We sell switchgear to workshops and building sites, and our customers want a three-phase outlet from us for their machines.
Please design a wall-mounted industrial socket outlet, surface fixed, for the common 16 A red plug.

1. Fit the IEC 60309-2 plug, 16 A, 3P+N+E, 6 h. It has five pins 72° apart on a 26.5 mm circle: earth 7 mm, the others 5 mm. Its shroud is 56.1 mm outside and enters 37 mm. The key, in line with earth, is 6 mm wide and 4.9 mm high. Socket bore 56.9 to 58.1 mm, insert 44.8 to 47.3 mm.
2. Carry 16 A at 400 V with terminals at most 50 K warmer than the room. Plugs do get pulled under load. Earth makes first, then neutral, then phases, 2 mm apart or more.
3. Meet IEC 60309-1 for insulation distances, and the 850 °C glow wire near live parts.
4. Splashproof to IP44. The lid shuts by itself, opens past a right angle and needs at most 10 N at its edge.
5. A plug stands 100 mm out of the mouth and is 70 mm across. Plugged in, nothing may reach over 150 mm from the wall, and a gloved hand needs 35 mm behind the plug's tail.
6. Plugging and unplugging take 150 N at most.
7. The supply cable, 10 to 14 mm, comes from above through an M20 entry (20.2 to 20.5 mm) and stays put under a 100 N tug. Cores: 1 to 2.5 mm² flexible, 1.5 to 4 mm² rigid.
8. The electrician reaches every terminal without dismounting the socket. Live terminal screws must not drop out.
9. Lid shut: at most 180 mm along the wall, 100 mm wide, 115 mm deep. At most 400 g.
10. 100,000 a year, at a works cost of 6 dollars or less.
11. We have moulding, die casting, presses, turning, milling, wire and rubber work, a toolroom, and the usual suppliers of fasteners and sheet.

**Design reasoning**

**What the plug and the hand ask for**

The plug face is fixed by the standard, so the freedom lies behind and around it. The mechanical load is 150 N along the plug, either way. It must pass from five contacts to the wall without loosening anything. The electrical load is 16 A through each live contact, with an arc now and then. The electrician needs open access from the front.

**Which way the mouth looks**

A mouth facing straight out from the wall is the simplest box. But even with short terminals the socket's inside is 56.5 mm deep behind its rim, and the plug adds 100 mm. That makes 156.5 mm against a limit of 150, before any room for wires.

A mouth facing straight down keeps the plug close to the wall. For 35 mm of hand room behind a 70 mm plug, its axis must then stand 70 mm out. The lid's hinge lies 43 mm beyond the axis, and its cheeks 5.5 mm more: 118.5 mm against a limit of 115.

So I point the mouth down and 14° outward. The rim's centre is 54.5 mm from the wall, and 100 mm further on the axis has gained 100 × sin 14° = 24 mm. The plug's tail clears the wall by about 45 mm. Water also runs out of the mouth.

**Box, cover and a separate socket**

Moulding the collar into the box would save a joint, but the collar's long core would have to draw at 14° to the wall. A separate socket body draws along its own axis and can be assembled and tested on the bench. Its 74 × 85 mm flange sits on a sloping seat of the base, with four screws on a 60 mm square. In normal use each screw carries about 150 / 4 = 38 N.

A die-cast box would need earthing and insulation inside. Base and cover are therefore moulded in PC-ABS V0, and only the earth contact is earthed. The base's plate is 8.5 mm high, cored from below to a 2.5 mm skin with 1.5 mm ribs. Filling that core would add some 69 cm³, about 80 g, and break the mass limit.

The wall fixings sit at the plate's ends, clear of the box, which keeps the plate 89 mm wide. The two lower ones are open slots, so the plate drops over screws already in the wall.

**Collar and keyway**

The bore is 57.8 mm at the mouth and 57.0 mm at the bottom, after 0.6° of draft over 38.5 mm. The key's top runs 56.1 / 2 + 4.9 = 32.95 mm from the axis. The keyway's floor lies at 33.9 mm at the mouth and 33.5 mm at the bottom, so the key still has 0.55 mm over its top at the tight end.

Behind the flange, this keyway lies closest to the wall. Its rear end comes down to 10.2 mm, below the 12.5 mm floor under the socket. Raising the whole socket would cost depth, so the floor gets a trough with 0.6 mm of room.

**Five contacts between two carriers**

Folded strip contacts are cheap, but a 1 mm strip gives a terminal screw of 0.6 mm pitch fewer than two turns. Sleeves turned from brass CW617N give at least 3.2 mm of thread, five turns, and take the pin and the wire in one piece. Four slit fingers grip the pin, with a spring ring round them. At their thinnest the four fingers have about 13 mm² together, so 16 A makes 1.2 A/mm².

The earth sleeve's mouth stands 3 mm ahead of neutral's, and neutral's 3 mm ahead of the phases'. Live mouths sit 11.5 mm or more behind 6.5 mm entry holes, which keep fingers out and confine the arc.

The sleeves are trapped between two carriers of PA6-GF30 V0, each in its own chamber, with 0.25 mm of float to follow the pins. One central screw pulls the carriers together onto a 2 mm ledge in the socket body. Their centre bosses stop 0.15 mm short of each other, so the screw clamps the ledge and not the bosses.

**Terminals that face the electrician**

Screws facing backward would mean taking the socket out. Here all five face the cover opening. Earth lies nearest the wall, so its terminal is 24 mm long instead of 14, and a 5 mm driver passes behind the others to reach it.

The wire bore is 4.2 mm. A full-width 3.5 mm screw end would leave 0.94 mm under it, too much for a flattened 1 mm² strand. A 2.2 mm flat point closes the bore to 0.3 mm. The live screws sit in bays whose lips overlap the heads by 0.3 mm a side.

**A lid that shuts itself**

The lid turns on a pin between two cheeks of the socket body. Lid and body are PA6 V0; the lid is red, the colour for this voltage. The spring is 1.6 mm stainless wire, 12 coils of 12.5 mm. Its rate is 185,000 × 1.6⁴ / (64 × 12.5 × 12) = 126 N mm per radian. With 110° of preload it gives 240 N mm shut, and 475 N mm at the 105° stop. At the nose, 79 mm from the pin, that is 3.1 and 6.0 N. The wire then sees about 1,180 MPa, or 1,300 with the curvature factor. That is 75% of the roughly 1,750 MPa at which such wire breaks, so set and fatigue must be worked out before release, and the hinge widened for more coils if they fall short, as no further coil fits between the lid's knuckles.

The lid's 2 mm sponge is squeezed by 26% before the skirt lands on the rim. It touches about 240 mm² of rim. At 14 kPa that asks for about 150 N mm, which the spring has. Above some 22 kPa the skirt would no longer land, so this sponge is bought to a limit of 20 kPa at 25%.

**Keeping splashes out elsewhere**

Closed-cell EPDM sponge seals the other two joints too, each with a hard stop. The flange's rim lands with its gasket squeezed by 35%. The cover's ears land on posts with their frame squeezed by 28%. A membrane grommet fills the 20.3 mm cable entry, and a thin spot at the box's low point can be opened as a drain.

**Making 100,000 a year**

- **Housing, carriers, hinge pin and clamp bar:** injection moulded, with even walls and draft. The four flange pilots lean with the seat, so they are drilled in a jig.
- **Sleeves:** turned, drilled, flatted, tapped, slit last and nickel plated.
- **Flange gasket and lid seal:** cut from sheet. The cover's frame follows a stepped joint and is moulded.
- **Spring arbor:** sawn from acetal tube. Springs come from wire and strip.
- **Bought:** thread-forming screws, M3.5 terminal screws and the grommet.

The cost aim rules out threaded inserts. Nine screws form their own threads in plastic.

**Order of assembly**

1. Push a ring onto each sleeve. Load the front carrier into the body, then the sleeves, then the rear carrier, and drive the central screw.
2. Start the terminal screws, pressing the four live ones past their lips.
3. Stick the seal into the lid. Hold lid, spring and arbor between the cheeks, push in the pin and heat-stake it.
4. Stretch the gasket over the collar, set the socket on the base and drive four screws.
5. Fit grommet and clamp, then the cover with its seal.

**Check against the brief**

1. Plug face: met as drawn. Bore 57.0 to 57.8 mm, insert 45.1 to 45.8 mm, key clearance 0.5 mm at the tightest, on its flanks. The bore has 0.1 mm to its lower limit and 0.3 mm to its upper; PA6's shrinkage and swelling must be worked out against that, and the draft cut if needed.
2. Contact order: met, 3 mm steps. Temperature rise and breaking under load: to be tested.
3. Insulation distances and glow wire: to be tested.
4. Lid: met with a fresh spring, 105° and 6.0 N at most, lifted at the nose. IP44: to be tested, shut and with a plug in.
5. Reach: met, 128 mm at most with the lid resting on the plug, and about 145 mm while a hand holds it back at its stop. The heels stop it at 105°, still past a right angle, because at 110° its nose would miss the limit by under 1 mm: at about 1 mm per degree, the 5° bring it in by 5 mm. Hand room: met, 45 mm.
6. Plugging force: to be tested.
7. Entry: met, 20.3 mm. Cable and core sizes: met; the grommet is open to 16 mm behind its membrane, the clamp closes to 7.5 mm, and the wire bore takes 4.2 mm and closes to 0.3 mm. The 100 N tug: to be tested.
8. Access: met, with only the cover off. Captive live screws: met by the lips; pressing them in takes an estimated 35 to 65 N, to be tested.
9. Size: met, 161 × 89 × 100 mm. Mass: met, 347 g.
10. Cost: not costed, so the 6 dollars aren't shown; the sleeves' machining has to be priced first. Moulded parts, self-formed threads and die-cut seals serve it.

Weak spots I accept: the sleeves need four clampings each. The jig drilling is an extra operation. The staked pin makes the lid hard to replace. Two more stay open. A push at the nose of the open lid comes out about seven times larger at its two stops; their strength must be calculated, and stops and heels thickened if it is short. There is no switch, so the contacts themselves break the load; if they fail that test, the sleeves must change.

design.py (build123d, millimetres) builds the pieces and their assembly, and ends with product, the parts list, where each made piece names the folder of its shop programs. Its other words: bodies: what moves as one, the first standing still; joins: how the copies of a body hold; joints: a tree, each at 0 in the pose drawn; holds_by: the pair that keeps a setting, or hand, or load; flexible: thin and springy; stops: copies that meet at the end of a range; springs: their two ends; order: each copy with the way it comes from, and how far; show: about six seconds of the product at work; stands: false if it is held, hung or bolted down; mounted: what a wall, door or bench holds; set: formed after fitting; posed: set so for the photo, and falls to its stop; yearly: how many are made in a year; spec: the ratings, loads, sizes and flows of such a product. Part 1 of 2:

FILE: design.py
"""Angled wall socket outlet, IEC 60309-2, 16 A, 400 V, 3P+N+E, 6 h, IP44."""
from collections import namedtuple
from functools import cache
from math import cos, radians, sin, tan

from build123d import *


DRAFT, WALL, PLAY = 0.6, 2.5, 0.2
SCREW_D, PILOT_D, CLEAR_D, BOSS_R = 3.5, 2.8, 3.9, 3.6
SHORT_SCREW, FLANGE_SCREW, LONG_SCREW = 13, 16, 22
FLANGE_SCREW_D, SEAT_PILOT_D, SEAT_PILOT_DEPTH = 3, 2.4, 13.2  # no slide draws at a slant, so slim bosses are drilled

# Base: x runs from the mouth end of the wall plate to the cable end
PLATE_L, PLATE_W, PLATE_H, PLATE_R = 161, 89, 8.5, 4
FIX_Y, SLOT_X, SLOT_W, HOLE_X, HOLE_D = 35, 14, 6, 155, 5.5
RIB, RIB_XS, RIB_YS = 1.5, (66, 92, 120, 142), (-18, 18)  # under the plate
BOX_W, TAPER_X, SIDE_R, REAR_X, REAR_W, REAR_R, BOX_WALL = 75, 88, 200, 158, 56, 4.5, 3
SEAT_AT, SEAT_TILT = (39.5, 0, 48.5), 24
SILL_Z, SEAT_BOSS, THROAT_X = 12.5, 6.2, 67  # floor under the socket, width of the screw bosses and their rear end
TROUGH_GAP = 0.6  # between that floor and the socket's keyway
DRAIN_AT, DRAIN_D, DRAIN_SKIN = (29.5, 22), 5.2, 0.6  # knock-out at the low point
CHANNEL_X, CHANNEL_W, CHANNEL_H = 10.5, 6, 3.5  # leads from the drain to the fixing slots
DIMPLE_AT, DIMPLE_R = (4, 8), 2.5
ROOF_X, JOINT_KNEE, JOINT_SLOPE, KNEE_R = 69, (86, 37.5), 12, 8  # top edge of the walls
EAR_X, EAR_Y, POST_R, POST_TOP = 100.5, 36, 4, 36
ARCH_Z, ARCH_R = 17, 23  # rear wall
ENTRY_Z, ENTRY_D = 23, 20.3  # gland hole M20 to IEC 62444
CLAMP_X, CLAMP_Z, CLAMP_PITCH, CLAMP_W, CLAMP_T, SADDLE_R, SADDLE_DEPTH = 120, 24, 29, 10, 4, 10, 7.5

# Cover
COVER_X, COVER_WALL, BAND = 59, 2.2, 3
SKIRT_FRONT_Z, SKIRT_STEP, SKIRT_KNEE, SKIRT_R = 77, (69, 72), (82.5, 33.5), 12
SHOULDER_AT, SHOULDER_SLOPE = (69, 81.5), 34.5
HOOD_AT, HOOD_SLOPE, HOOD_W, HOOD_END = (62, 86), 18.5, 32, 155.5
EAR_R, EAR_BORE, EAR_TOP, EAR_FLOOR = 6.3, 9, 44, 39.5
NOTCH_X, NOTCH_L, NOTCH_Y = 97.5, 17, 30.5
SKIRT_GAP, GROOVE_IN, LIP_IN, GROOVE_X = 0.8, 3.5, 3.9, 63.2  # the seal's groove, from the walls' outside, and its front
GROOVE_TOP, TONGUE_TOP, GROOVE_MOUTH = 1, -1.3, -2.2  # above the joint line: the walls' edge squeezes the seal by 28%

# Socket body: z runs out of the mouth from its rim, y toward the hinge
FLANGE_W, FLANGE_L, FLANGE_T, FLANGE_R, FLANGE_PITCH = 74, 85, 5.5, 7, 60
HEAD_BORE, HEAD_SINK = 7, 2
RIM, LAND, GASKET_T, GASKET_ROOM, GASKET_BORE = 1, 3.2, 2, 1.3, 61.5  # the rim lands with the sponge squeezed by 35%
COLLAR_TILT, COLLAR_OUT, COLLAR_WALL = 10, 15.5, 2
BORE_D, BORE_DEPTH, KEY_R, KEY_Y = 57.8, 38.5, 3.9, -30  # IEC 60309-2 collar, and keyway for a key 6 wide and 4.9 high
LEDGE_T, LEDGE_D, INDEX_W = 2, 42, 4
HINGE_Y, HINGE_Z, CHEEK_X, CHEEK_T, CHEEK_R, CHEEK_BLEND, PIN_D = 43, -7.5, 17, 3, 5.5, 1, 4.5
NECK_D, STAKE_D, STAKE_T = 3.6, 5.6, 1.2  # the pin's far end
CHEEK = [(22, -1), (22, -22), (35, -22), (56.5, -2.2)]  # y and z; its peak is rounded about the pin
PANEL, PANEL_DEPTH = [(28.5, -2.8), (28.5, -18), (35, -19), (40, -14), (38, -7), (39, -3.2)], 0.6
STOP_Y, STOP_Z, STOP_T, LEG_SEAT_Z, LEG_LIP_Z = 33.2, -5, 3.3, -15, -19  # lid stops and spring seat

# Lid, drawn shut
LID_R, LID_TOP, LID_WALL, NOSE_Y = 31, 7.3, 2, -36
DOME_R, DOME_FOOT, DOME_TOP = 24.5, 9, 13.5
FIELD_W, FIELD_Y, FIELD_RUNOUT, FIELD_SLOPE = 31, 10, -13, 1.8
KNUCKLE_T, TAIL_Y = 2.6, 47
HEEL_REACH, HEEL_T = 12, 2.8  # the heels meet the stops when the lid is wide open
GUSSET, GUSSET_T, GUSSET_PITCH = [(27, 0), (32, 0), (34.5, -2.5), (34.5, 4), (27, 5.5)], 2.2, 6.25  # ribs under the arm
ARM_BACK = [(25, 7.1), (38, 3.9), (TAIL_Y, 0.6)]
LUG, LUG_W = [(-26.6, 7), (-26.3, -6.5), (-24.7, -6.5), (-23.6, -3), (-23.4, 8.5)], 4
SEAL_T, SEAL_Z, SPIGOT_R, LID_SKIRT = 2, -0.52, 26, 0.8  # the skirt lands on the rim with the seal squeezed by a quarter
LID_POSE, LID_OPEN = 78, 105
WIRE, COIL_R, COILS, COIL_PITCH, BODY_LEG, LID_LEG, PRELOAD = 1.6, 6.25, 12, 1.65, 14, 9.5, 110  # 240 N mm shut, 475 wide open
ARBOR_D, ARBOR_BORE, ARBOR_L = 10.2, 4.7, 21.8

# Contact carriers and sleeves
CARRIER_D, FACE_Z, CONTACT_R, PHASE_PIN, EARTH_PIN = 45.8, -1.5, 13.25, 5, 7  # IEC 60309-2 insert
WELL_D, WELL_DEPTH, FACE_T, GUIDE_W = 11.6, 4.5, 3, 8
Pole = namedtuple("Pole", "pin mouth_z terminal_l")
# Earth makes first, then neutral; earth's terminal reaches past the others, for the screwdriver
EARTH, NEUTRAL, PHASE = Pole(EARTH_PIN, -14.5, 24), Pole(PHASE_PIN, -17.5, 14), Pole(PHASE_PIN, -20.5, 14)
SCREW_AIMS = (90, 66, 90, 90, 114)  # every terminal screw faces the cover opening
SHOULDER_Z, FLOAT = -BORE_DEPTH - LEDGE_T, 0.25
FINGER, TERMINAL_WALL, FLAT, TUBE_WALL, GRIP, RELIEF, UNDERSIZE = 1, 2.5, 1.5, 2.9, 0.1, 0.05, 0.2  # radial, from the plug pin
CHAMBER = 0.5  # room round the fingers for their spring and their spread
SLIT_W, SLIT_L, CONTACT_L, PIN_BORE_END = 0.6, 17, 3, 1
RING_T, RING_W, RING_FROM, RING_ARC, RING_LEG, RING_FREE, GROOVE = 0.3, 4, 1.5, 310, 0.4, 20, 0.15
WIRE_BORE, WIRE_OFF, WIRE_DEPTH, TERMINAL_D, TERMINAL_PITCH, TERMINAL_SCREW = 4.2, 1.3, 9.5, 3.5, 0.6, 10
CHEESE_D, CHEESE_H, SCREW_FROM_END, EARTH_HEAD_OUT, CARRIER_BACK = 6, 2.4, 3.5, 8.4, SHOULDER_Z - 1.6
POINT_D = 2.2  # ISO 4753 flat point: it reaches deep enough into the wire bore to clamp 1 mm2
BAY_W, BAY_L, BAY_WALL, BAY_FLOOR, DRIVER_SLOT = 6.6, 10.5, 1.1, SHOULDER_Z - 1.2, 5.3  # a bay round each screw's head
LIP_GAP, LIP_L, LIP_LAND, LIP_LEAD, LIP_ROOT_R = 5.5, 1.3, 0.3, 35, 1  # the bay's lips spring over the head and keep it captive
TIE_Z, TIE_HEAD_Z, NIP = -15.5, -17.5, 0.15  # the central screw draws the carriers onto the ledge before their bosses meet

SEAT = Plane(SEAT_AT, x_dir=(0, -1, 0), z_dir=(-cos(radians(SEAT_TILT)), 0, sin(radians(SEAT_TILT))))
FRONT = Plane(Location((0, 0, -COLLAR_OUT), (-COLLAR_TILT, 0, 0)))
BACK = FRONT.offset(-FLANGE_T)
SKEW = FLANGE_T * tan(radians(COLLAR_TILT))
SOCKET = SEAT.location * BACK.location.inverse()
HINGE = Pos(0, HINGE_Y, HINGE_Z)
LID = SOCKET * HINGE * Rot(-LID_POSE, 0, 0) * HINGE.inverse()
LEG_Y = HINGE_Y - COIL_R - WIRE / 2
WRAP = 360 * COILS + LID_POSE
COIL_L = COIL_PITCH * WRAP / 360
PLACES = [Location(place.position, aim) for place, aim in zip(PolarLocations(CONTACT_R, 5, -90), SCREW_AIMS)]
POLES = list(zip(PLACES, (EARTH, NEUTRAL, PHASE, PHASE, PHASE)))
CORNERS = GridLocations(FLANGE_PITCH, FLANGE_PITCH, 2, 2).locations
EARS = [(EAR_X, side * EAR_Y) for side in (-1, 1)]
CLAMP_HOLES = [(0, side * CLAMP_PITCH / 2) for side in (-1, 1)]
CLAMP_PILOT_Z = CLAMP_Z + CLAMP_T - LONG_SCREW - 1
ON_FLOOR = (Align.CENTER, Align.CENTER, Align.MIN)
FAR = 170


def fall(start, slope, x=FAR):
    """The point at x on a line that falls from start toward the cable end."""
    return x, start[1] - (x - start[0]) * tan(radians(slope))


def across(points, plane=Plane.XZ, half=60, knee=None, grow=0):
    """A side profile run across the product; knee: (corner, radius)."""
    with BuildPart() as prism:
        with BuildSketch(plane) as profile:
            with BuildLine():
                Polyline(*points, close=True)
            make_face()
            if knee:
                fillet(profile.vertices().sort_by_distance(knee[0])[0], knee[1])
            if grow:
                offset(amount=grow)
        extrude(amount=half, both=True)
    return prism.part


def post(radius, start, end, draft=DRAFT):
    """A round post or core pin along z that narrows from start to end."""
    tip = radius - abs(end - start) * tan(radians(draft))
    return Solid.make_cone(radius, tip, abs(end - start), Plane((0, 0, start), x_dir=(1, 0, 0), z_dir=(0, 0, end - start)))


def drilled(d, depth):
    """A blind hole down from z = 0, with the drill's point."""
    return Solid.make_cylinder(d / 2, depth, Plane.YX) + Solid.make_cone(d / 2, 0, 0.3 * d, Plane.YX.offset(depth))


def pad(width, length, start, end, at=(0, 0), radius=0, draft=DRAFT):
    """A rib, block or pocket along z that narrows from start to end."""
    with BuildPart() as block:
        with BuildSketch(Plane((*at, start), x_dir=(1, 0, 0), z_dir=(0, 0, end - start))):
            RectangleRounded(width, length, radius) if radius else Rectangle(width, length)
        extrude(amount=abs(end - start), taper=draft)
    return block.part


@cache
def plan(grow, start=0, draft=DRAFT, front=0):
    """The box seen from above, narrowing toward the cable end."""
    half = [(front, BOX_W / 2 + grow), (TAPER_X, BOX_W / 2 + grow), (REAR_X + grow, REAR_W / 2 + grow)]
    with BuildPart() as prism:
        with BuildSketch(Plane.XY.offset(start)) as outline:
            Polygon(*[(x, -y) for x, y in half], *half[::-1], align=None)
            fillet(outline.vertices().group_by(Axis.X)[1], SIDE_R + grow)
            fillet(outline.vertices().group_by(Axis.X)[-1], REAR_R + grow)
        extrude(amount=95, taper=draft)
    return prism.part


@cache
def box_form(grow=0, lift=0, edge=0, roof=0):
    """The outside of the base's walls and roof, up to the stepped joint; grow, lift and roof offset walls, joint and roof."""
    peak = SEAT.from_local_coords((0, FLANGE_L / 2 + 1))
    ridge = [fall((peak.X, peak.Z), SEAT_TILT, x) for x in (-10, ROOF_X)]
    with BuildPart() as form:
        add(plan(grow))
        add(across([(-10, -5), *ridge, JOINT_KNEE, fall(JOINT_KNEE, JOINT_SLOPE), (FAR, -5)], knee=(JOINT_KNEE, KNEE_R), grow=lift), mode=Mode.INTERSECT)
        if edge:
            tops = [e for f in form.faces() if f.normal_at().Z > 0.2 for e in f.edges()]
            fillet([e for e in tops if tops.count(e) == 1 and e.center().X > 5], edge)
        with BuildSketch(SEAT), Locations((0, FLANGE_L / 2 + roof)):
            RectangleRounded(BOX_W + 2 * grow + 0.4, FAR, FLANGE_R + grow - min(roof, 0), align=(Align.CENTER, Align.MAX))
            if roof < 0:  # the cover's seal keeps its thickness round the roof's corners
                with Locations((0, -4)):
                    Rectangle(FAR, FAR, align=(Align.CENTER, Align.MAX))
        extrude(amount=-FAR, mode=Mode.INTERSECT)
    return form.part


def arch(grow, start, end):
    """The round top of the rear wall, and the barrel that covers it."""
    return Solid.make_cylinder(ARCH_R + grow, end - start, Plane((start, 0, ARCH_Z), x_dir=(0, 0, -1), z_dir=(1, 0, 0)))


def lengthwise(width, height, y, z, radius=0):
    """A bar along x that grows away from the mouth end."""
    return Plane.YZ * pad(width, height, 20, ROOF_X + 2, (y, z), radius, -DRAFT)


@cache
def throat():
    """The room behind the seat: above the sill, below the roof, between the four screw bosses."""
    low, high = (SEAT.from_local_coords((0, (SEAT_BOSS + side * FLANGE_PITCH) / 2)).Z for side in (-1, 1))
    beside = (FLANGE_PITCH - SEAT_BOSS) / 2 + 10
    with BuildPart() as room:
        with Locations(SEAT):
            add(pad(FLANGE_W - 2 * LAND, FLANGE_L - 2 * LAND + 4, 0, -55, (0, -2), FLANGE_R - 3))
        for side in (-1, 1):  # the upper bosses grow out of the side walls, and a rib ties each to the roof
            boss = lengthwise(20, 30, side * beside, high - 15, 2.5) + lengthwise(RIB, 30, side * FLANGE_PITCH / 2, high)
            add(boss & SEAT * pad(22, 20, -30, 1, (-side * beside, beside), 3.5), mode=Mode.SUBTRACT)
        add(lengthwise(FAR, 60, 0, SILL_Z - 30), mode=Mode.SUBTRACT)
        add([lengthwise(20, 40, side * beside, low - 20, 2.5) for side in (-1, 1)], mode=Mode.SUBTRACT)
        split(bisect_by=Plane.YZ.offset(ROOF_X + 1), keep=Keep.BOTTOM)
    return room.part


def trough(grow=0):
    """The dip in the sill that takes the rear end of the socket's keyway."""
    return SOCKET * keyway(COLLAR_WALL + TROUGH_GAP + grow, -COLLAR_OUT, SHOULDER_Z - TROUGH_GAP - grow)


def wiring_room():
    """The inside of the box. The walls swell at the screw posts, to lead the seal past them."""
    return plan(-BOX_WALL, PLATE_H, -DRAFT, THROAT_X) - [Pos(ear) * post(POST_R + 2.2, 0, EAR_TOP) for ear in EARS]


def under_joint(lift, front=GROOVE_X):
    """All inside the cover's skirt, up to lift above the joint line."""
    layer = box_form(SKIRT_GAP, lift, roof=lift) + (arch(lift, REAR_X - 2 * BOX_WALL, FAR) & plan(SKIRT_GAP))
    return split(layer, Plane.YZ.offset(front), mode=Mode.PRIVATE)


def within(inset, front, draft=-DRAFT):
    """All inside a line that follows the joint: across the roof, along the walls and inside the screw posts."""
    return plan(-inset, -1, draft, THROAT_X + front) - [Pos(ear) * post(POST_R - PLAY + inset, -2, 95, -draft) for ear in EARS]


def make_cover_seal():
    """An endless sponge frame, a little wider than the cover's groove."""
    with BuildPart() as seal:
        add(under_joint(GROOVE_TOP))
        add([under_joint(GROOVE_MOUTH), within(GROOVE_IN + 3 * PLAY, 4 * PLAY)], mode=Mode.SUBTRACT)
        with Locations(*EARS):
            add(post(POST_R + PLAY, PLATE_H, EAR_TOP), mode=Mode.SUBTRACT)
    return seal.part


@cache
def underside():  # coring of the plate, the sill and the lower screw bosses
    depth, reach = PLATE_H - WALL, 2 * (THROAT_X - WALL)
    head, tip = (SEAT.from_local_coords((0, -FLANGE_PITCH / 2, -deep)) for deep in (0, SEAT_PILOT_DEPTH + 3))
    with BuildPart() as ramps:
        for side in (-1, 1):
            add(pad(reach, 6, 0, head.Z + 0.5, (0, side * (BOX_W / 2 - WALL - 3))))
        boss = across([(0, tip.Z + 14.5), (tip.X - 1, tip.Z - BOSS_R), (tip.X, 40), (0, 40)])
        add(boss & pad(FAR, FLANGE_PITCH + SEAT_BOSS, 40, 0), mode=Mode.SUBTRACT)
        add(pad(reach, BOX_W - 2 * WALL, 0, SILL_Z - WALL) - trough(WALL))
        split(bisect_by=SEAT.offset(-WALL), keep=Keep.BOTTOM)
    with BuildPart() as room:
        add(pad(PLATE_L - 2 * WALL, PLATE_W - 2 * WALL, 0, depth, (PLATE_L / 2, 0), PLATE_R - WALL, 1))
        ribs = [pad(RIB, PLATE_W, PLATE_H, -1, (x, 0)) for x in RIB_XS] + [pad(2 * FAR, RIB, PLATE_H, -1, (0, y)) for y in RIB_YS]
        for side in (-1, 1):
            ribs.append(pad(2 * SLOT_X + SLOT_W + 4, SLOT_W + 4, PLATE_H, -1, (0, side * FIX_Y), SLOT_W / 2 + 1.5))
            ribs.append(Pos(HOLE_X, side * FIX_Y) * post(HOLE_D / 2 + WALL, PLATE_H, -1))
            ribs.append(Pos(CLAMP_X, side * CLAMP_PITCH / 2) * post(BOSS_R - 0.4, PLATE_H, CLAMP_PILOT_Z - 2))
        add(ribs, mode=Mode.SUBTRACT)
        add([ramps.part, *(Pos(ear) * post(POST_R - 1.7, depth - 1, EAR_FLOOR - SHORT_SCREW - 3) for ear in EARS)])
        add([Pos(DRAIN_AT) * post(DRAIN_D / 2, depth, SILL_Z - DRAIN_SKIN), pad(CHANNEL_W, 2 * FIX_Y, 0, CHANNEL_H, (CHANNEL_X, 0))])
    return room.part


def boss_cores():
    """Two wedges that core the upper screw bosses from behind."""
    top = SEAT.from_local_coords((0, (FLANGE_PITCH + SEAT_BOSS) / 2 - 0.1, -2.6))
    tip = (top.X, top.Z)
    wedge = across([fall(tip, SEAT_TILT, top.X + 1.5), fall(tip, SEAT_TILT, THROAT_X + 1), (THROAT_X + 1, top.Z + PLAY), (top.X + 1.5, top.Z)])
    return [wedge & Plane.YZ * pad(9, FAR, THROAT_X + 1, top.X, (side * (FLANGE_PITCH / 2 - 1.3), 0)) for side in (-1, 1)]


def base_moulding():
    with BuildPart() as base:
        with BuildSketch() as plate:
            RectangleRounded(PLATE_L, PLATE_W, PLATE_R, align=(Align.MIN, Align.CENTER))
            with Locations((0, -FIX_Y), (0, FIX_Y)):
                SlotCenterToCenter(2 * SLOT_X, SLOT_W, mode=Mode.SUBTRACT)
            fillet([v for v in plate.vertices().group_by(Axis.X)[0] if abs(v.Y) < FIX_Y + SLOT_W - 1], 1)
        extrude(amount=PLATE_H, taper=1)
        fillet(base.edges().group_by(Axis.Z)[-1], 0.8)
        add(Pos(DIMPLE_AT) * post(DIMPLE_R, PLATE_H, PLATE_H - 0.5, 70), mode=Mode.SUBTRACT)
        step = GROOVE_X - 0.3  # behind it, roof and walls end in a tongue that enters the cover's groove
        add([split(box_form(), Plane.YZ.offset(step), Keep.BOTTOM, mode=Mode.PRIVATE), under_joint(TONGUE_TOP, step) & plan(0)])
        add([wiring_room(), throat(), trough(), *boss_cores()], mode=Mode.SUBTRACT)
        with Locations(*EARS):
            add(post(POST_R, PLATE_H - 1, POST_TOP))
            add(post(PILOT_D / 2, POST_TOP, EAR_FLOOR - SHORT_SCREW - 1), mode=Mode.SUBTRACT)
        add(underside(), mode=Mode.SUBTRACT)
        # Cable saddle between two bosses
        add(pad(WALL, CLAMP_PITCH, PLATE_H, CLAMP_Z - 1, (CLAMP_X, 0)))
        with Locations(Location((CLAMP_X, 0, CLAMP_Z + SADDLE_R - SADDLE_DEPTH), (0, 90, 0))):
            Cylinder(SADDLE_R, 2 * WALL, mode=Mode.SUBTRACT)
        with Locations((CLAMP_X, 0)), Locations(*CLAMP_HOLES):
            add(post(POST_R, PLATE_H, CLAMP_Z))
            add(post(PILOT_D / 2 + 0.1, CLAMP_Z, CLAMP_PILOT_Z, 0.5), mode=Mode.SUBTRACT)
        with Locations((HOLE_X, -FIX_Y), (HOLE_X, FIX_Y)):
            add(post(HOLE_D / 2, 0, PLATE_H, -1), mode=Mode.SUBTRACT)
        with Locations(Location((REAR_X, 0, ENTRY_Z), (0, 90, 0))):
            Cylinder(ENTRY_D / 2, 4 * BOX_WALL, mode=Mode.SUBTRACT)
    return base.part


def make_base():
    with BuildPart() as base:
        add(base_moulding())
        with Locations(SEAT), Locations(*CORNERS):
            add(drilled(SEAT_PILOT_D, SEAT_PILOT_DEPTH), mode=Mode.SUBTRACT)
    return base.part


def below_skirt():
    """All that lies under the cover's stepped lower edge."""
    return across([(0, -50), (0, 120), (COVER_X - 2, 120), (COVER_X, SKIRT_FRONT_Z), SKIRT_STEP, SKIRT_KNEE, fall(SKIRT_KNEE, JOINT_SLOPE, 220), (220, -50)],
                  half=90, knee=(SKIRT_KNEE, SKIRT_R))


@cache
def hood_form(inset):
    """Shoulders, hood and cable barrel with the two screw notches: the outside, or the room one wall further in."""
    with BuildPart() as shoulders:
        add(plan(-inset))
        add(across([(SHOULDER_AT[0], -5), SHOULDER_AT, fall(SHOULDER_AT, SHOULDER_SLOPE), (FAR, -5)], grow=-inset), mode=Mode.INTERSECT)
        if not inset:
            fillet(shoulders.faces().sort_by(lambda f: f.normal_at().Z)[-1].edges(), 1.5)
    with BuildPart() as hood:
        add(pad(2 * (HOOD_END + 1 - inset), HOOD_W + 2 - 2 * inset, 0, 95, draft=1))
        add(across([(HOOD_AT[0], -5), HOOD_AT, fall(HOOD_AT, HOOD_SLOPE), (FAR, -5)], grow=-inset), mode=Mode.INTERSECT)
        fillet([e for e in hood.edges() if e.center().Z > 1 and e.center().X > TAPER_X], 2.7 - inset)
    with BuildPart() as form:
        add([shoulders.part, hood.part, arch(PLAY + COVER_WALL - inset, EAR_X, FAR) & plan(PLAY + COVER_WALL - inset)])
        for side in (-1, 1):
            add(pad(NOTCH_L + 2 * inset + 1, 21 + 2 * inset, 80, 20, (NOTCH_X, side * (NOTCH_Y + 10)), 4 + inset), mode=Mode.SUBTRACT)
    return form.part


@cache
def cover_room():
    with BuildPart() as room:
        add([box_form(SKIRT_GAP, roof=PLAY), under_joint(GROOVE_TOP)])
        add(within(GROOVE_IN, 2 * PLAY), mode=Mode.SUBTRACT)  # leaves the groove's inner lip
        add([under_joint(GROOVE_MOUTH), (hood_form(COVER_WALL) + box_form(0, GROOVE_TOP, roof=PLAY)) & within(LIP_IN, -0.3, DRAFT), arch(-BAND, HOOD_END, FAR)])
        with Locations(*EARS):
            add(post(POST_R + PLAY, PLATE_H, POST_TOP))
    return room.part


def make_cover():
    with BuildPart() as cover:
        add([hood_form(0), box_form(PLAY + COVER_WALL, BAND, 2, PLAY + COVER_WALL)])
        with Locations(*EARS):
            add(post(EAR_R + 0.2, 25, EAR_TOP))
            add([post(EAR_BORE / 2, EAR_TOP, EAR_FLOOR), post(CLEAR_D / 2, EAR_FLOOR, POST_TOP - 1)], mode=Mode.SUBTRACT)
        add(cover_room(), mode=Mode.SUBTRACT)
        add(below_skirt(), mode=Mode.SUBTRACT)
    return cover.part


def make_cable_clamp():
    with BuildPart() as clamp:
        with BuildSketch():
            SlotCenterToCenter(CLAMP_PITCH, CLAMP_W, rotation=90)
        extrude(amount=CLAMP_T, taper=2)
        with GridLocations(4, 0, 2, 1):  # two grooves leave three ribs that bite the sheath
            add(pad(2, 2 * SADDLE_R, 0, 1.5, draft=5), mode=Mode.SUBTRACT)
        with Locations(*CLAMP_HOLES):
            add(post(CLEAR_D / 2 + 0.05, 0, CLAMP_T), mode=Mode.SUBTRACT)
    return clamp.part


def keyway(grow, start, end, draft=DRAFT):
    """A groove with straight flanks and a round floor, opposite the hinge."""
    with BuildPart() as groove:
        with BuildSketch(Plane((0, KEY_Y / 2, start), x_dir=(1, 0, 0), z_dir=(0, 0, end - start))):
            SlotCenterToCenter(-KEY_Y, 2 * (KEY_R + grow), rotation=90)
        extrude(amount=abs(end - start), taper=draft)
    return groove.part


def keyed(grow, start, end, draft=DRAFT):
    """The collar's outline with its keyway."""
    return post(BORE_D / 2 + grow, start, end, draft) + keyway(grow, start, end, draft)


def cheek_gap():
    return Plane.XZ * pad(2 * (CHEEK_X - CHEEK_T + PLAY), FAR, -65, -15)


def make_socket_body():
    with BuildPart() as cheeks:
        with BuildSketch(Plane.YZ) as side:
            Polygon(*CHEEK, align=None)
            fillet(side.vertices().sort_by(Axis.X)[-1], CHEEK_R)
        extrude(amount=CHEEK_X, both=True)
        add(cheek_gap(), mode=Mode.SUBTRACT)
        for face in (CHEEK_X, -CHEEK_X):  # sunk panels
            add(across(PANEL, Plane.YZ.offset(face), PANEL_DEPTH), mode=Mode.SUBTRACT)
        with Locations(Plane.XZ):  # a grooved seat for the spring's leg, and a stop for each of the lid's heels
            add(pad(3.4, 8, -26, -LEG_Y - WIRE - PLAY, (0.9 - COIL_L / 2, LEG_SEAT_Z - 4)))
            add(pad(2.4, 4, -26, -LEG_Y - WIRE - PLAY, (-1.3 - COIL_L / 2, LEG_LIP_Z - 2)))
            add(pad(WIRE + 2 * PLAY, 2 * BODY_LEG + 4, -HINGE_Y, -LEG_Y, (-COIL_L / 2, HINGE_Z)), mode=Mode.SUBTRACT)
            with GridLocations(2 * (CHEEK_X - CHEEK_T - 1.5), 0, 2, 1):
                add(pad(KNUCKLE_T + 1.3, STOP_T, -26, -STOP_Y, (0, STOP_Z + STOP_T / 2 - 0.05)))
    with BuildPart() as body:
        with BuildSketch(BACK):
            RectangleRounded(FLANGE_W, FLANGE_L, FLANGE_R)
        with BuildSketch(FRONT), Locations((0, -SKEW)):
            RectangleRounded(FLANGE_W - 0.3, FLANGE_L - 0.3, FLANGE_R)
        loft()
        fillet(body.faces().sort_by(Axis(FRONT.origin, FRONT.z_dir))[-1].edges(), 0.8)
        add(split(keyed(COLLAR_WALL, 0, -30, -DRAFT), FRONT.offset(-1), mode=Mode.PRIVATE))
        root = body.faces().filter_by(FRONT).sort_by(Axis(FRONT.origin, FRONT.z_dir))[-1].inner_wires()[0]
        fillet(root.edges(), 1.5)
        chamfer(body.edges().group_by(Axis.Z)[-1], 0.3)
        # Gasket recess, coring and the collar's rear half
        with Locations(BACK):
            add(pad(FLANGE_W - 2 * LAND, FLANGE_L - 2 * LAND, 0, FLANGE_T - WALL, radius=3, draft=12), mode=Mode.SUBTRACT)
            with Locations(*CORNERS):
                add(post(HEAD_BORE / 2 + 2.2, FLANGE_T - 1, 0.5, 12))
            add(pad(FLANGE_W - 2 * RIM, FLANGE_L - 2 * RIM, 0, GASKET_ROOM, radius=FLANGE_R - RIM, draft=12), mode=Mode.SUBTRACT)
        add(split(keyed(COLLAR_WALL, -10, SHOULDER_Z), FRONT.offset(-1), Keep.BOTTOM, mode=Mode.PRIVATE))
        add(split(cheeks.part, FRONT.offset(-1), mode=Mode.PRIVATE))
        add([keyed(0, 0, -BORE_DEPTH), post(LEDGE_D / 2, -BORE_DEPTH, SHOULDER_Z, -DRAFT)], mode=Mode.SUBTRACT)
        flanks = [f for f in body.faces().filter_by(Plane.YZ) if abs(f.center().X) > CHEEK_X - PLAY]
        fillet([e for f in flanks for e in f.outer_wire().edges() if e.center().Y < STOP_Y], CHEEK_BLEND)
        add(pad(INDEX_W, 4, -BORE_DEPTH, SHOULDER_Z, (0, LEDGE_D / 2)))  # key that puts earth at 6 h
        with Locations(FRONT), Locations(*CORNERS):
            add([post(HEAD_BORE / 2, 0, -HEAD_SINK, COLLAR_TILT + 1), post(FLANGE_SCREW_D / 2 + PLAY, -HEAD_SINK, -FLANGE_T, -COLLAR_TILT - 1)], mode=Mode.SUBTRACT)
        with Locations(HINGE * Rot(0, 90, 0)):
            Cylinder((NECK_D + PLAY) / 2, 2 * CHEEK_X, mode=Mode.SUBTRACT)
            Cylinder((PIN_D + PLAY) / 2, CHEEK_X, align=ON_FLOOR, mode=Mode.SUBTRACT)
            with Locations((0, 0, -CHEEK_X)):
                Cylinder(STAKE_D / 2, 2 * STAKE_T, mode=Mode.SUBTRACT)
    return body.part


def make_flange_gasket():
    """It is stretched over the collar, and so stays in the flange's recess."""
    with BuildPart() as gasket:
        with BuildSketch():
            RectangleRounded(FLANGE_W - 2 * RIM - PLAY, FLANGE_L - 2 * RIM - PLAY, FLANGE_R - RIM)
            with Locations((0, SKEW)):
                Circle(GASKET_BORE / 2, mode=Mode.SUBTRACT)
            with Locations((0, KEY_Y)):
                Circle(KEY_R + COLLAR_WALL + 1, mode=Mode.SUBTRACT)
            with Locations(*CORNERS):
                Circle(FLANGE_SCREW_D / 2 + 0.05, mode=Mode.SUBTRACT)
        extrude(amount=GASKET_T)
    return gasket.part


def lid_outline(inset):
    """A disc with a nose that covers the keyway and takes the finger."""
    with BuildSketch() as outline:
        with Locations(Rot(0, 0, -90)):
            Circle(LID_R - inset)
        with Locations((0, NOSE_Y + inset)):
            Polygon((-5.5 + inset / 2, 0), (5.5 - inset / 2, 0), (16 - inset / 2, 11), (-16 + inset / 2, 11), align=None)
        fillet(outline.vertices().group_by(Axis.Y)[0], 3)
    return outline.sketch


def lid_layer(inset, start, end):
    with BuildPart() as layer:
        with BuildSketch(Plane.XY.offset(start)):
            add(lid_outline(inset))
        extrude(amount=end - start, taper=1)
    return layer.part


def arm_form(drop, half):
    """All under the arched back of the hinge arm."""
    with BuildPart() as form:
        with BuildSketch(Plane.YZ):
            with BuildLine():
                back = ThreePointArc(*[(y, z - drop) for y, z in ARM_BACK])
                Polyline(back @ 1, (TAIL_Y, -20), (ARM_BACK[0][0], -20), back @ 0)
            make_face()
        extrude(amount=half, both=True)
    return form.part


def under_arm():
    """The hollow of the arm, and the notches that clear the cheeks."""
    hollow = pad(2 * CHEEK_X - 3.2, FAR, -3, 10) + pad(FAR, 20, -3, 10, (0, HINGE_Y + 5))
    return (arm_form(LID_WALL, FAR) & hollow) - post(LID_R + 0.1, -3, 10, -DRAFT)


def dome(lift=0):
    with BuildPart() as crest:
        with BuildSketch(Plane.XZ):
            with BuildLine():
                crown = TangentArc((0, DOME_TOP), (DOME_R, DOME_FOOT), tangent=(1, 0))
                cove = RadiusArc(crown @ 1, (DOME_R + 2.5, LID_TOP), -3.5)
                Polyline(cove @ 1, (DOME_R + 2.5, LID_TOP - 1), (0, LID_TOP - 1), crown @ 0)
            make_face()
        revolve()
    return Pos(0, 0, lift) * crest.part


def make_lid():
    outer = CHEEK_X - CHEEK_T - PLAY
    wide_open = [(STOP_Y - HINGE_Y, STOP_Z - HINGE_Z), (-HEEL_REACH, STOP_Z - HINGE_Z), (-HEEL_REACH, STOP_Z - HINGE_Z - HEEL_T)]
    heel = [Vector(point).rotate(Axis.Z, LID_OPEN) for point in wide_open]  # swings up behind the stop
    with BuildPart() as knuckle:
        with BuildSketch(Plane.YZ), Locations((HINGE_Y, HINGE_Z)):
            Polygon((-9.2, 11.5), (-8.9, -3.5), *heel, (5, 0), (4, 7), (2.5, 7.5), align=None)
        extrude(amount=CHEEK_X, both=True)
        add(pad(2 * outer, FAR, 5, -22), mode=Mode.INTERSECT)
        add(pad(2 * (outer - KNUCKLE_T) + 0.3, 20.45, -22, 8, (0, LEG_Y + 10)), mode=Mode.SUBTRACT)
    with BuildPart() as arm:
        add(arm_form(0, FAR) & pad(2 * CHEEK_X, FAR, -2, 10))
        add(under_arm(), mode=Mode.SUBTRACT)
        add(pad(FAR, 78, -3, 0), mode=Mode.SUBTRACT)
        with Locations(HINGE * Rot(0, 90, 0)):  # clears the coil
            Cylinder(COIL_R + WIRE / 2 + 0.6, 2 * outer - KNUCKLE_T, mode=Mode.SUBTRACT)
        with GridLocations(GUSSET_PITCH, 0, 5, 1):
            add(across(GUSSET, Plane.YZ) & pad(GUSSET_T, FAR, 6, -5))
    with BuildPart() as lid:
        add(lid_layer(0, 0, LID_TOP))
        fillet(lid.edges().group_by(Axis.Z)[-1], 1)
        # The rating field sinks into the dome toward the hinge
        floor = dome().rotate(Axis((0, FIELD_RUNOUT, DOME_TOP), (1, 0, 0)), -FIELD_SLOPE)
        field = pad(FIELD_W, 28, DOME_TOP + 1, DOME_FOOT, (0, FIELD_Y - 14), 2, 5) - floor
        add([dome() - field, arm.part, knuckle.part])
        # The seal lies between skirt and spigot, on a ledge at each side of the coring
        add([lid_layer(LID_SKIRT, -1, SEAL_Z + SEAL_T), keyed(-0.5, 0, LID_TOP - WALL) - keyed(-1.8, 0, LID_TOP, -DRAFT)], mode=Mode.SUBTRACT)
        with Locations((-6, -LID_R), (6, -LID_R)):
            add(post(1.1, 0, LID_TOP - LID_WALL), mode=Mode.SUBTRACT)
        add(post(SPIGOT_R, 0, LID_TOP - 1, -DRAFT))
        add([post(SPIGOT_R - 1, -1, LID_TOP - WALL), dome(-LID_WALL - PLAY) & post(SPIGOT_R - 1, -1, 20)], mode=Mode.SUBTRACT)
        # Lug that drops behind the plug's fin
        add(across(LUG, Plane.YZ) & pad(LUG_W, FAR, DOME_FOOT, -8))
        with Locations(HINGE * Rot(0, 90, 0)):
            Cylinder((PIN_D + PLAY) / 2, 2 * CHEEK_X, mode=Mode.SUBTRACT)
    return lid.part


def make_lid_seal():
    with BuildPart() as seal:
        with BuildSketch():
            add(lid_outline(LID_SKIRT + 0.05))
            Circle(SPIGOT_R + 0.05, mode=Mode.SUBTRACT)
            with Locations((0, -SPIGOT_R)):
                Rectangle(LUG_W + 0.4, 1.6, mode=Mode.SUBTRACT)
        extrude(amount=SEAL_T)
    return seal.part


def make_hinge_pin(head_d=STAKE_D):
    """The far cheek is caught between the pin's shoulder and its heat-staked head."""
    shank, neck, shoulder, seat = PIN_D / 2, NECK_D / 2, CHEEK_T - CHEEK_X + 0.05, STAKE_T - CHEEK_X
    end = seat - STAKE_T * (STAKE_D / head_d) ** 2
    with BuildPart() as pin:
        with BuildSketch():
            Polygon((CHEEK_X, 0), (CHEEK_X, shank - 0.3), (CHEEK_X - 0.3, shank), (shoulder + 0.4, shank), (shoulder, shank - PLAY), (shoulder, neck),
                    (seat, neck), *([(seat, head_d / 2)] if head_d > NECK_D else []), (end, head_d / 2), (end, 0), align=None)
        revolve(axis=Axis.X)
    return pin.part


def make_spring_arbor():
    with BuildPart() as arbor:
        with BuildSketch(Plane.YZ):
            Circle(ARBOR_D / 2)
            Circle(ARBOR_BORE / 2, mode=Mode.SUBTRACT)
        extrude(amount=ARBOR_L / 2, both=True)
    return arbor.part


@cache
def spring_path():
    """Body leg, coils and lid leg, about the hinge's axis."""
    with BuildLine() as path:
        coil = Plane((-COIL_L / 2, 0, 0), x_dir=(0, -1, 0), z_dir=(1, 0, 0)) * Edge.make_helix(COIL_PITCH, COIL_L, COIL_R, lefthand=True)
        Line(coil @ 0 - (0, 0, BODY_LEG), coil @ 0)
        add(coil)
        Line(coil @ 1, coil @ 1 + Vector(0, 0, LID_LEG).rotate(Axis.X, -LID_POSE))
    return path.wire()


def make_lid_spring():
    # Its legs push the coil against one side of the arbor; drawn centred
    path = spring_path()
    with BuildPart() as spring:
        with BuildSketch(Plane(path @ 0, z_dir=path % 0)):
            Circle(WIRE / 2)
        sweep(path=path, is_frenet=True)
    return spring.part


def make_front_carrier():
    inside = FACE_Z - FACE_T
    with BuildPart() as carrier:
        with PolarLocations(CARRIER_D / 2 - 4, 5, 90):  # T-ribs that guide the plug's shroud
            add(pad(10, GUIDE_W, inside, -BORE_DEPTH))
        add(post(CARRIER_D / 2, inside, SHOULDER_Z) - post(CARRIER_D / 2 - 1.7, SHOULDER_Z, inside), mode=Mode.INTERSECT)
        with PolarLocations(CONTACT_R, 5, 90):
            add([pad(8.8, 2, inside, -BORE_DEPTH, (4.4, 0)), pad(2, 10, inside, -BORE_DEPTH)])
        add(post(CARRIER_D / 2, inside, FACE_Z))
        fillet(carrier.edges().sort_by(Axis.Z)[-1], 0.5)
        # Screw boss and a tube for each pole
        add(post(BOSS_R + 0.2, inside, TIE_Z))
        add([post(PILOT_D / 2, TIE_Z, TIE_Z + SHORT_SCREW - 1.2), post(3.2, FACE_Z, FACE_Z - 0.3, 20)], mode=Mode.SUBTRACT)
        for place, (pin, mouth_z, _) in POLES:
            with Locations(place):
                add(post(pin / 2 + TUBE_WALL, SHOULDER_Z, inside, -DRAFT))
                if pin == PHASE_PIN:
                    add(post(WELL_D / 2 + 1.3, inside, FACE_Z - WELL_DEPTH - 1.5))
                    add(post(WELL_D / 2, FACE_Z, FACE_Z - WELL_DEPTH, 2), mode=Mode.SUBTRACT)
                else:
                    add(post(WELL_D / 2, FACE_Z, FACE_Z - 2, 48), mode=Mode.SUBTRACT)
                add([post(pin / 2 + 0.75, FACE_Z, mouth_z), post(pin / 2 + FINGER + CHAMBER, mouth_z + 2 * FLOAT, SHOULDER_Z, -DRAFT)], mode=Mode.SUBTRACT)
    return carrier.part


def terminal_pocket(pole):
    """Its flat turns the sleeve's tapped hole to the screw's bay."""
    floor, r = SHOULDER_Z - pole.terminal_l - FLOAT, pole.pin / 2 + FLOAT
    return post(r + TERMINAL_WALL, floor, SHOULDER_Z, -DRAFT) & pad(20, 20, floor, SHOULDER_Z, (r + FLAT - 10, 0), draft=-DRAFT)


def terminal_screw_seat(pole):
    """Under the head of the screw. Terminals are sold open: a live pole's head lies against the lips of its bay."""
    out = EARTH_HEAD_OUT if pole == EARTH else BAY_L
    return Location((pole.pin / 2 + FLAT + out - CHEESE_H, 0, SHOULDER_Z - pole.terminal_l + SCREW_FROM_END), (0, 90, 0))


def bay_mouth(pole, end):
    """The gap between a bay's lips, with their lead-in. It reaches the floor, so that the walls bend over their whole height."""
    flare = (LIP_L - LIP_LAND) * tan(radians(LIP_LEAD))
    with BuildPart() as mouth:
        for x, width in ((-LIP_L, LIP_GAP), (LIP_LAND, LIP_GAP), (LIP_L, LIP_GAP + 2 * flare)):
            with BuildSketch(Plane.YZ.offset(pole.pin / 2 + FLAT + BAY_L + x)) as gap, Locations((0, end)):
                Trapezoid(width, BAY_FLOOR - 0.1 - end, 90 - DRAFT, align=(Align.CENTER, Align.MIN))
                fillet(gap.vertices().group_by(Axis.Y)[-1], LIP_ROOT_R)
        loft(ruled=True)
    return mouth.part


def make_rear_carrier():
    front = -BORE_DEPTH - 0.3
    poles = [(place, pole, pole.pin / 2, SHOULDER_Z - pole.terminal_l - 2) for place, pole in POLES]
    with BuildPart() as carrier:
        add(post(LEDGE_D / 2 - 0.1, SHOULDER_Z, front, 8))
        add(pad(INDEX_W + 0.9, 5, front, SHOULDER_Z, (0, LEDGE_D / 2), draft=10), mode=Mode.SUBTRACT)
        add([post(LEDGE_D / 2 + WALL, SHOULDER_Z, CARRIER_BACK), post(5.4, front, TIE_Z - NIP)])
        for place, _, r, end in poles:
            with Locations(place):
                length = r + FLAT + BAY_L + LIP_L
                add([post(r + TERMINAL_WALL + 1.6, CARRIER_BACK, end), pad(length, BAY_W + 2 * BAY_WALL, SHOULDER_Z, end, (length / 2, 0), 2)])
        add([post(3.4, TIE_HEAD_Z, -FAR, -0.5), post(CLEAR_D / 2, TIE_HEAD_Z, TIE_Z)], mode=Mode.SUBTRACT)
        # Earth's bay ends open, short of the central screw
        add(pad(BAY_W + 2 * BAY_WALL + PLAY, 6, CARRIER_BACK, -FAR, (0, 1), draft=-DRAFT), mode=Mode.SUBTRACT)
        for place, pole, r, end in poles:
            with Locations(place):
                add([post(r + TUBE_WALL + 0.1, SHOULDER_Z - 0.3, front, -10), terminal_pocket(pole)], mode=Mode.SUBTRACT)
                add(pad(BAY_L - 1.5, BAY_W, end, BAY_FLOOR, (r + FLAT + (BAY_L + 1.5) / 2, 0), 0.3), mode=Mode.SUBTRACT)
                # One slot lets in the wire from behind and the driver from above
                slot_z = terminal_screw_seat(pole).position.Z + 3.2
                add(pad(r + 18, DRIVER_SLOT, end, slot_z, ((r + 18) / 2 - WIRE_OFF - 2.4, 0), 0.6), mode=Mode.SUBTRACT)
                if pole != EARTH:
                    add(bay_mouth(pole, end), mode=Mode.SUBTRACT)
    return carrier.part


def sleeve_outside(pole):
    """Radius and height from the mouth back: fingers, shoulder, terminal."""
    top, finger, barrel = pole.mouth_z - SHOULDER_Z, pole.pin / 2 + FINGER, pole.pin / 2 + TERMINAL_WALL
    return [(finger - 0.3, top), (finger, top - 0.6), (finger, 0), (barrel, 0), (barrel, 0.5 - pole.terminal_l), (barrel - 0.5, -pole.terminal_l)]


def sleeve_inside(pole):
    """Lead-in, contact band under the pin's size, relief and drill point."""
    top, r = pole.mouth_z - SHOULDER_Z, pole.pin / 2
    return [(r + 0.4, top), (r - GRIP, top - 1), (r - GRIP, top - CONTACT_L), (r + RELIEF, top - CONTACT_L - 1), (r + RELIEF, LEDGE_T),
            (r - UNDERSIZE, LEDGE_T - 0.4), (r - UNDERSIZE, PIN_BORE_END), (0, PIN_BORE_END - (r - UNDERSIZE) * tan(radians(20)))]


def sleeve(pole):
    pin, top, end = pole.pin, pole.mouth_z - SHOULDER_Z, -pole.terminal_l
    with BuildPart() as contact:
        with BuildSketch(Plane.XZ):
            Polygon(*sleeve_outside(pole)[::-1], *sleeve_inside(pole), (0, end), align=None)
            with Locations((pin / 2 + FINGER, top - RING_FROM - RING_W / 2)):
                Rectangle(2 * GROOVE, RING_W + PLAY, mode=Mode.SUBTRACT)
        revolve()
        with Locations((0, 0, top - SLIT_L)), PolarLocations(0, 2, angular_range=180):
            Box(2 * pin, SLIT_W, SLIT_L, align=ON_FLOOR, mode=Mode.SUBTRACT)
        split(bisect_by=Plane.YZ.offset(pin / 2 + FLAT), keep=Keep.BOTTOM)
        with Locations(Location((-WIRE_OFF, 0, end), (0, 180, 0))):
            add(drilled(WIRE_BORE, WIRE_DEPTH), mode=Mode.SUBTRACT)
        with Locations(Location((-WIRE_OFF, 0, end + SCREW_FROM_END), (0, 90, 0))):
            Cylinder(TERMINAL_D / 2, 2 * pin, align=ON_FLOOR, mode=Mode.SUBTRACT)
    return contact.part


def make_phase_sleeve():
    return sleeve(PHASE)


def make_neutral_sleeve():
    return sleeve(NEUTRAL)


def make_earth_sleeve():
    return sleeve(EARTH)


def ring_spring(pin):
    with BuildPart() as ring:
        with BuildSketch(Plane.XZ), Locations((pin / 2 + FINGER - GROOVE, 0)):
            Rectangle(RING_T, RING_W, align=(Align.MIN, Align.MAX))
        revolve(revolution_arc=RING_ARC)
        extrude(ring.faces().sort_by(SortBy.AREA)[:2], RING_LEG)
    return ring.part


def make_phase_spring():
    return ring_spring(PHASE_PIN)


def make_earth_spring():
    return ring_spring(EARTH_PIN)


def make_grommet():
    neck, half = ENTRY_D / 2 + 0.25, BOX_WALL / 2 - 0.35  # tight in the hole and on the wall
    with BuildPart() as grommet:
        with BuildSketch(Plane.XZ):
            Polygon((0, 2), (8, 2), (8, -3), (neck, -3), (neck + 1.2, -half), (neck, -half), (neck, half), (12, half), (11.5, 3), (0, 3), align=None)
        revolve()
    return grommet.part


def make_tapping_screw(d, length):
    r, head_r, head_h = d / 2, 0.95 * d, 0.83 * d
    with BuildPart() as screw:
        with BuildSketch(Plane.XZ) as half:
            Polygon((0, -length), (0.2 * r, -length), (r, 0.8 * d - length), (r, 0), (head_r, 0), (head_r, head_h), (0, head_h), align=None)
            fillet(half.vertices().sort_by_distance((head_r, head_h))[0], head_h / 2)
        revolve()
        with PolarLocations(0, 2, angular_range=180):
            add(across([(-r, head_h), (-0.6, 1), (0.6, 1), (r, head_h)], half=0.45), mode=Mode.SUBTRACT)
    return screw.part


def make_terminal_screw():  # ISO 1207
    r, tip, head_r, head_h = TERMINAL_D / 2, POINT_D / 2, CHEESE_D / 2, CHEESE_H
    with BuildPart() as screw:
        with BuildSketch(Plane.XZ):
            Polygon((0, -TERMINAL_SCREW), (tip, -TERMINAL_SCREW), (r, r - tip - TERMINAL_SCREW), (r, 0), (head_r, 0), (head_r, head_h), (0, head_h), align=None)
        revolve()
        with Locations((0, 0, head_h)):
            Box(2 * head_r, 1, 2, mode=Mode.SUBTRACT)
    return screw.part

if __name__ == "__main__":
    screw, long_screw = make_tapping_screw(SCREW_D, SHORT_SCREW), make_tapping_screw(SCREW_D, LONG_SCREW)
    flange_screw, terminal_screw = make_tapping_screw(FLANGE_SCREW_D, FLANGE_SCREW), make_terminal_screw()
    phase_sleeve, phase_spring = make_phase_sleeve(), make_phase_spring()
    assembly = Compound(children=[
        Location() * make_base(),  # Base-1
        Location() * make_cover(),  # Cover-1
        Location() * make_cover_seal(),  # Cover seal-1
        SEAT.location * make_flange_gasket(),  # Flange gasket-1
        SOCKET * make_socket_body(),  # Socket body-1
        SOCKET * make_front_carrier(),  # Front carrier-1
        SOCKET * make_rear_carrier(),  # Rear carrier-1
        SOCKET * Location((0, 0, TIE_HEAD_Z), (180, 0, 0)) * screw,  # Carrier screw-1
        SOCKET * PLACES[0] * Pos(0, 0, SHOULDER_Z) * make_earth_sleeve(),  # Earth sleeve-1
        SOCKET * PLACES[0] * Pos(0, 0, EARTH.mouth_z - RING_FROM) * make_earth_spring(),  # Earth spring-1
        SOCKET * PLACES[1] * Pos(0, 0, SHOULDER_Z) * make_neutral_sleeve(),  # Neutral sleeve-1
        *[SOCKET * place * Pos(0, 0, SHOULDER_Z) * phase_sleeve for place in PLACES[2:]],  # Phase sleeve
        *[SOCKET * place * Pos(0, 0, pole.mouth_z - RING_FROM) * phase_spring for place, pole in POLES[1:]],  # Phase spring
        *[SOCKET * place * terminal_screw_seat(pole) * terminal_screw for place, pole in POLES],  # Terminal screw
        LID * make_lid(),  # Lid-1
        LID * Pos(0, 0, SEAL_Z) * make_lid_seal(),  # Lid seal-1
        SOCKET * HINGE * make_hinge_pin(),  # Hinge pin-1
        SOCKET * HINGE * make_spring_arbor(),  # Spring arbor-1
        SOCKET * HINGE * make_lid_spring(),  # Lid spring-1
        *[SEAT.location * place * Pos(0, 0, FLANGE_T - HEAD_SINK) * flange_screw for place in CORNERS],  # Flange screw
        *[Pos(x, y, EAR_FLOOR) * screw for x, y in EARS],  # Cover screw
        Pos(CLAMP_X, 0, CLAMP_Z) * make_cable_clamp(),  # Cable clamp-1
        *[Pos(CLAMP_X, y, CLAMP_Z + CLAMP_T) * long_screw for _, y in CLAMP_HOLES],  # Clamp screw
        Location((REAR_X - BOX_WALL / 2, 0, ENTRY_Z), (0, 90, 0)) * make_grommet(),  # Grommet-1
    ])


def spot(place, point=(0, 0, 0)):
    return list((place * Pos(point)).position)


def copies(name, count):
    return [f"{name}-{n + 1}" for n in range(count)]


GREY, RED = "#d9dadb plastic", "#ee3338 plastic"
OUT, IN, UP = list(Plane(SOCKET).z_dir), list(-Plane(SOCKET).z_dir), [0, 0, 1]
TAPPING = {"bought": f"TAPPING {SCREW_D}x{SHORT_SCREW}", "material": "stainless steel 304", "finish": "stainless steel"}
SLEEVES = list(zip(["Earth sleeve-1", "Neutral sleeve-1", *copies("Phase sleeve", 3)], ["Earth spring-1", *copies("Phase spring", 4)]))
product = {
    "name": "Wall socket outlet, IEC 60309, 16 A 3P+N+E, IP44",
    "yearly": 100000,
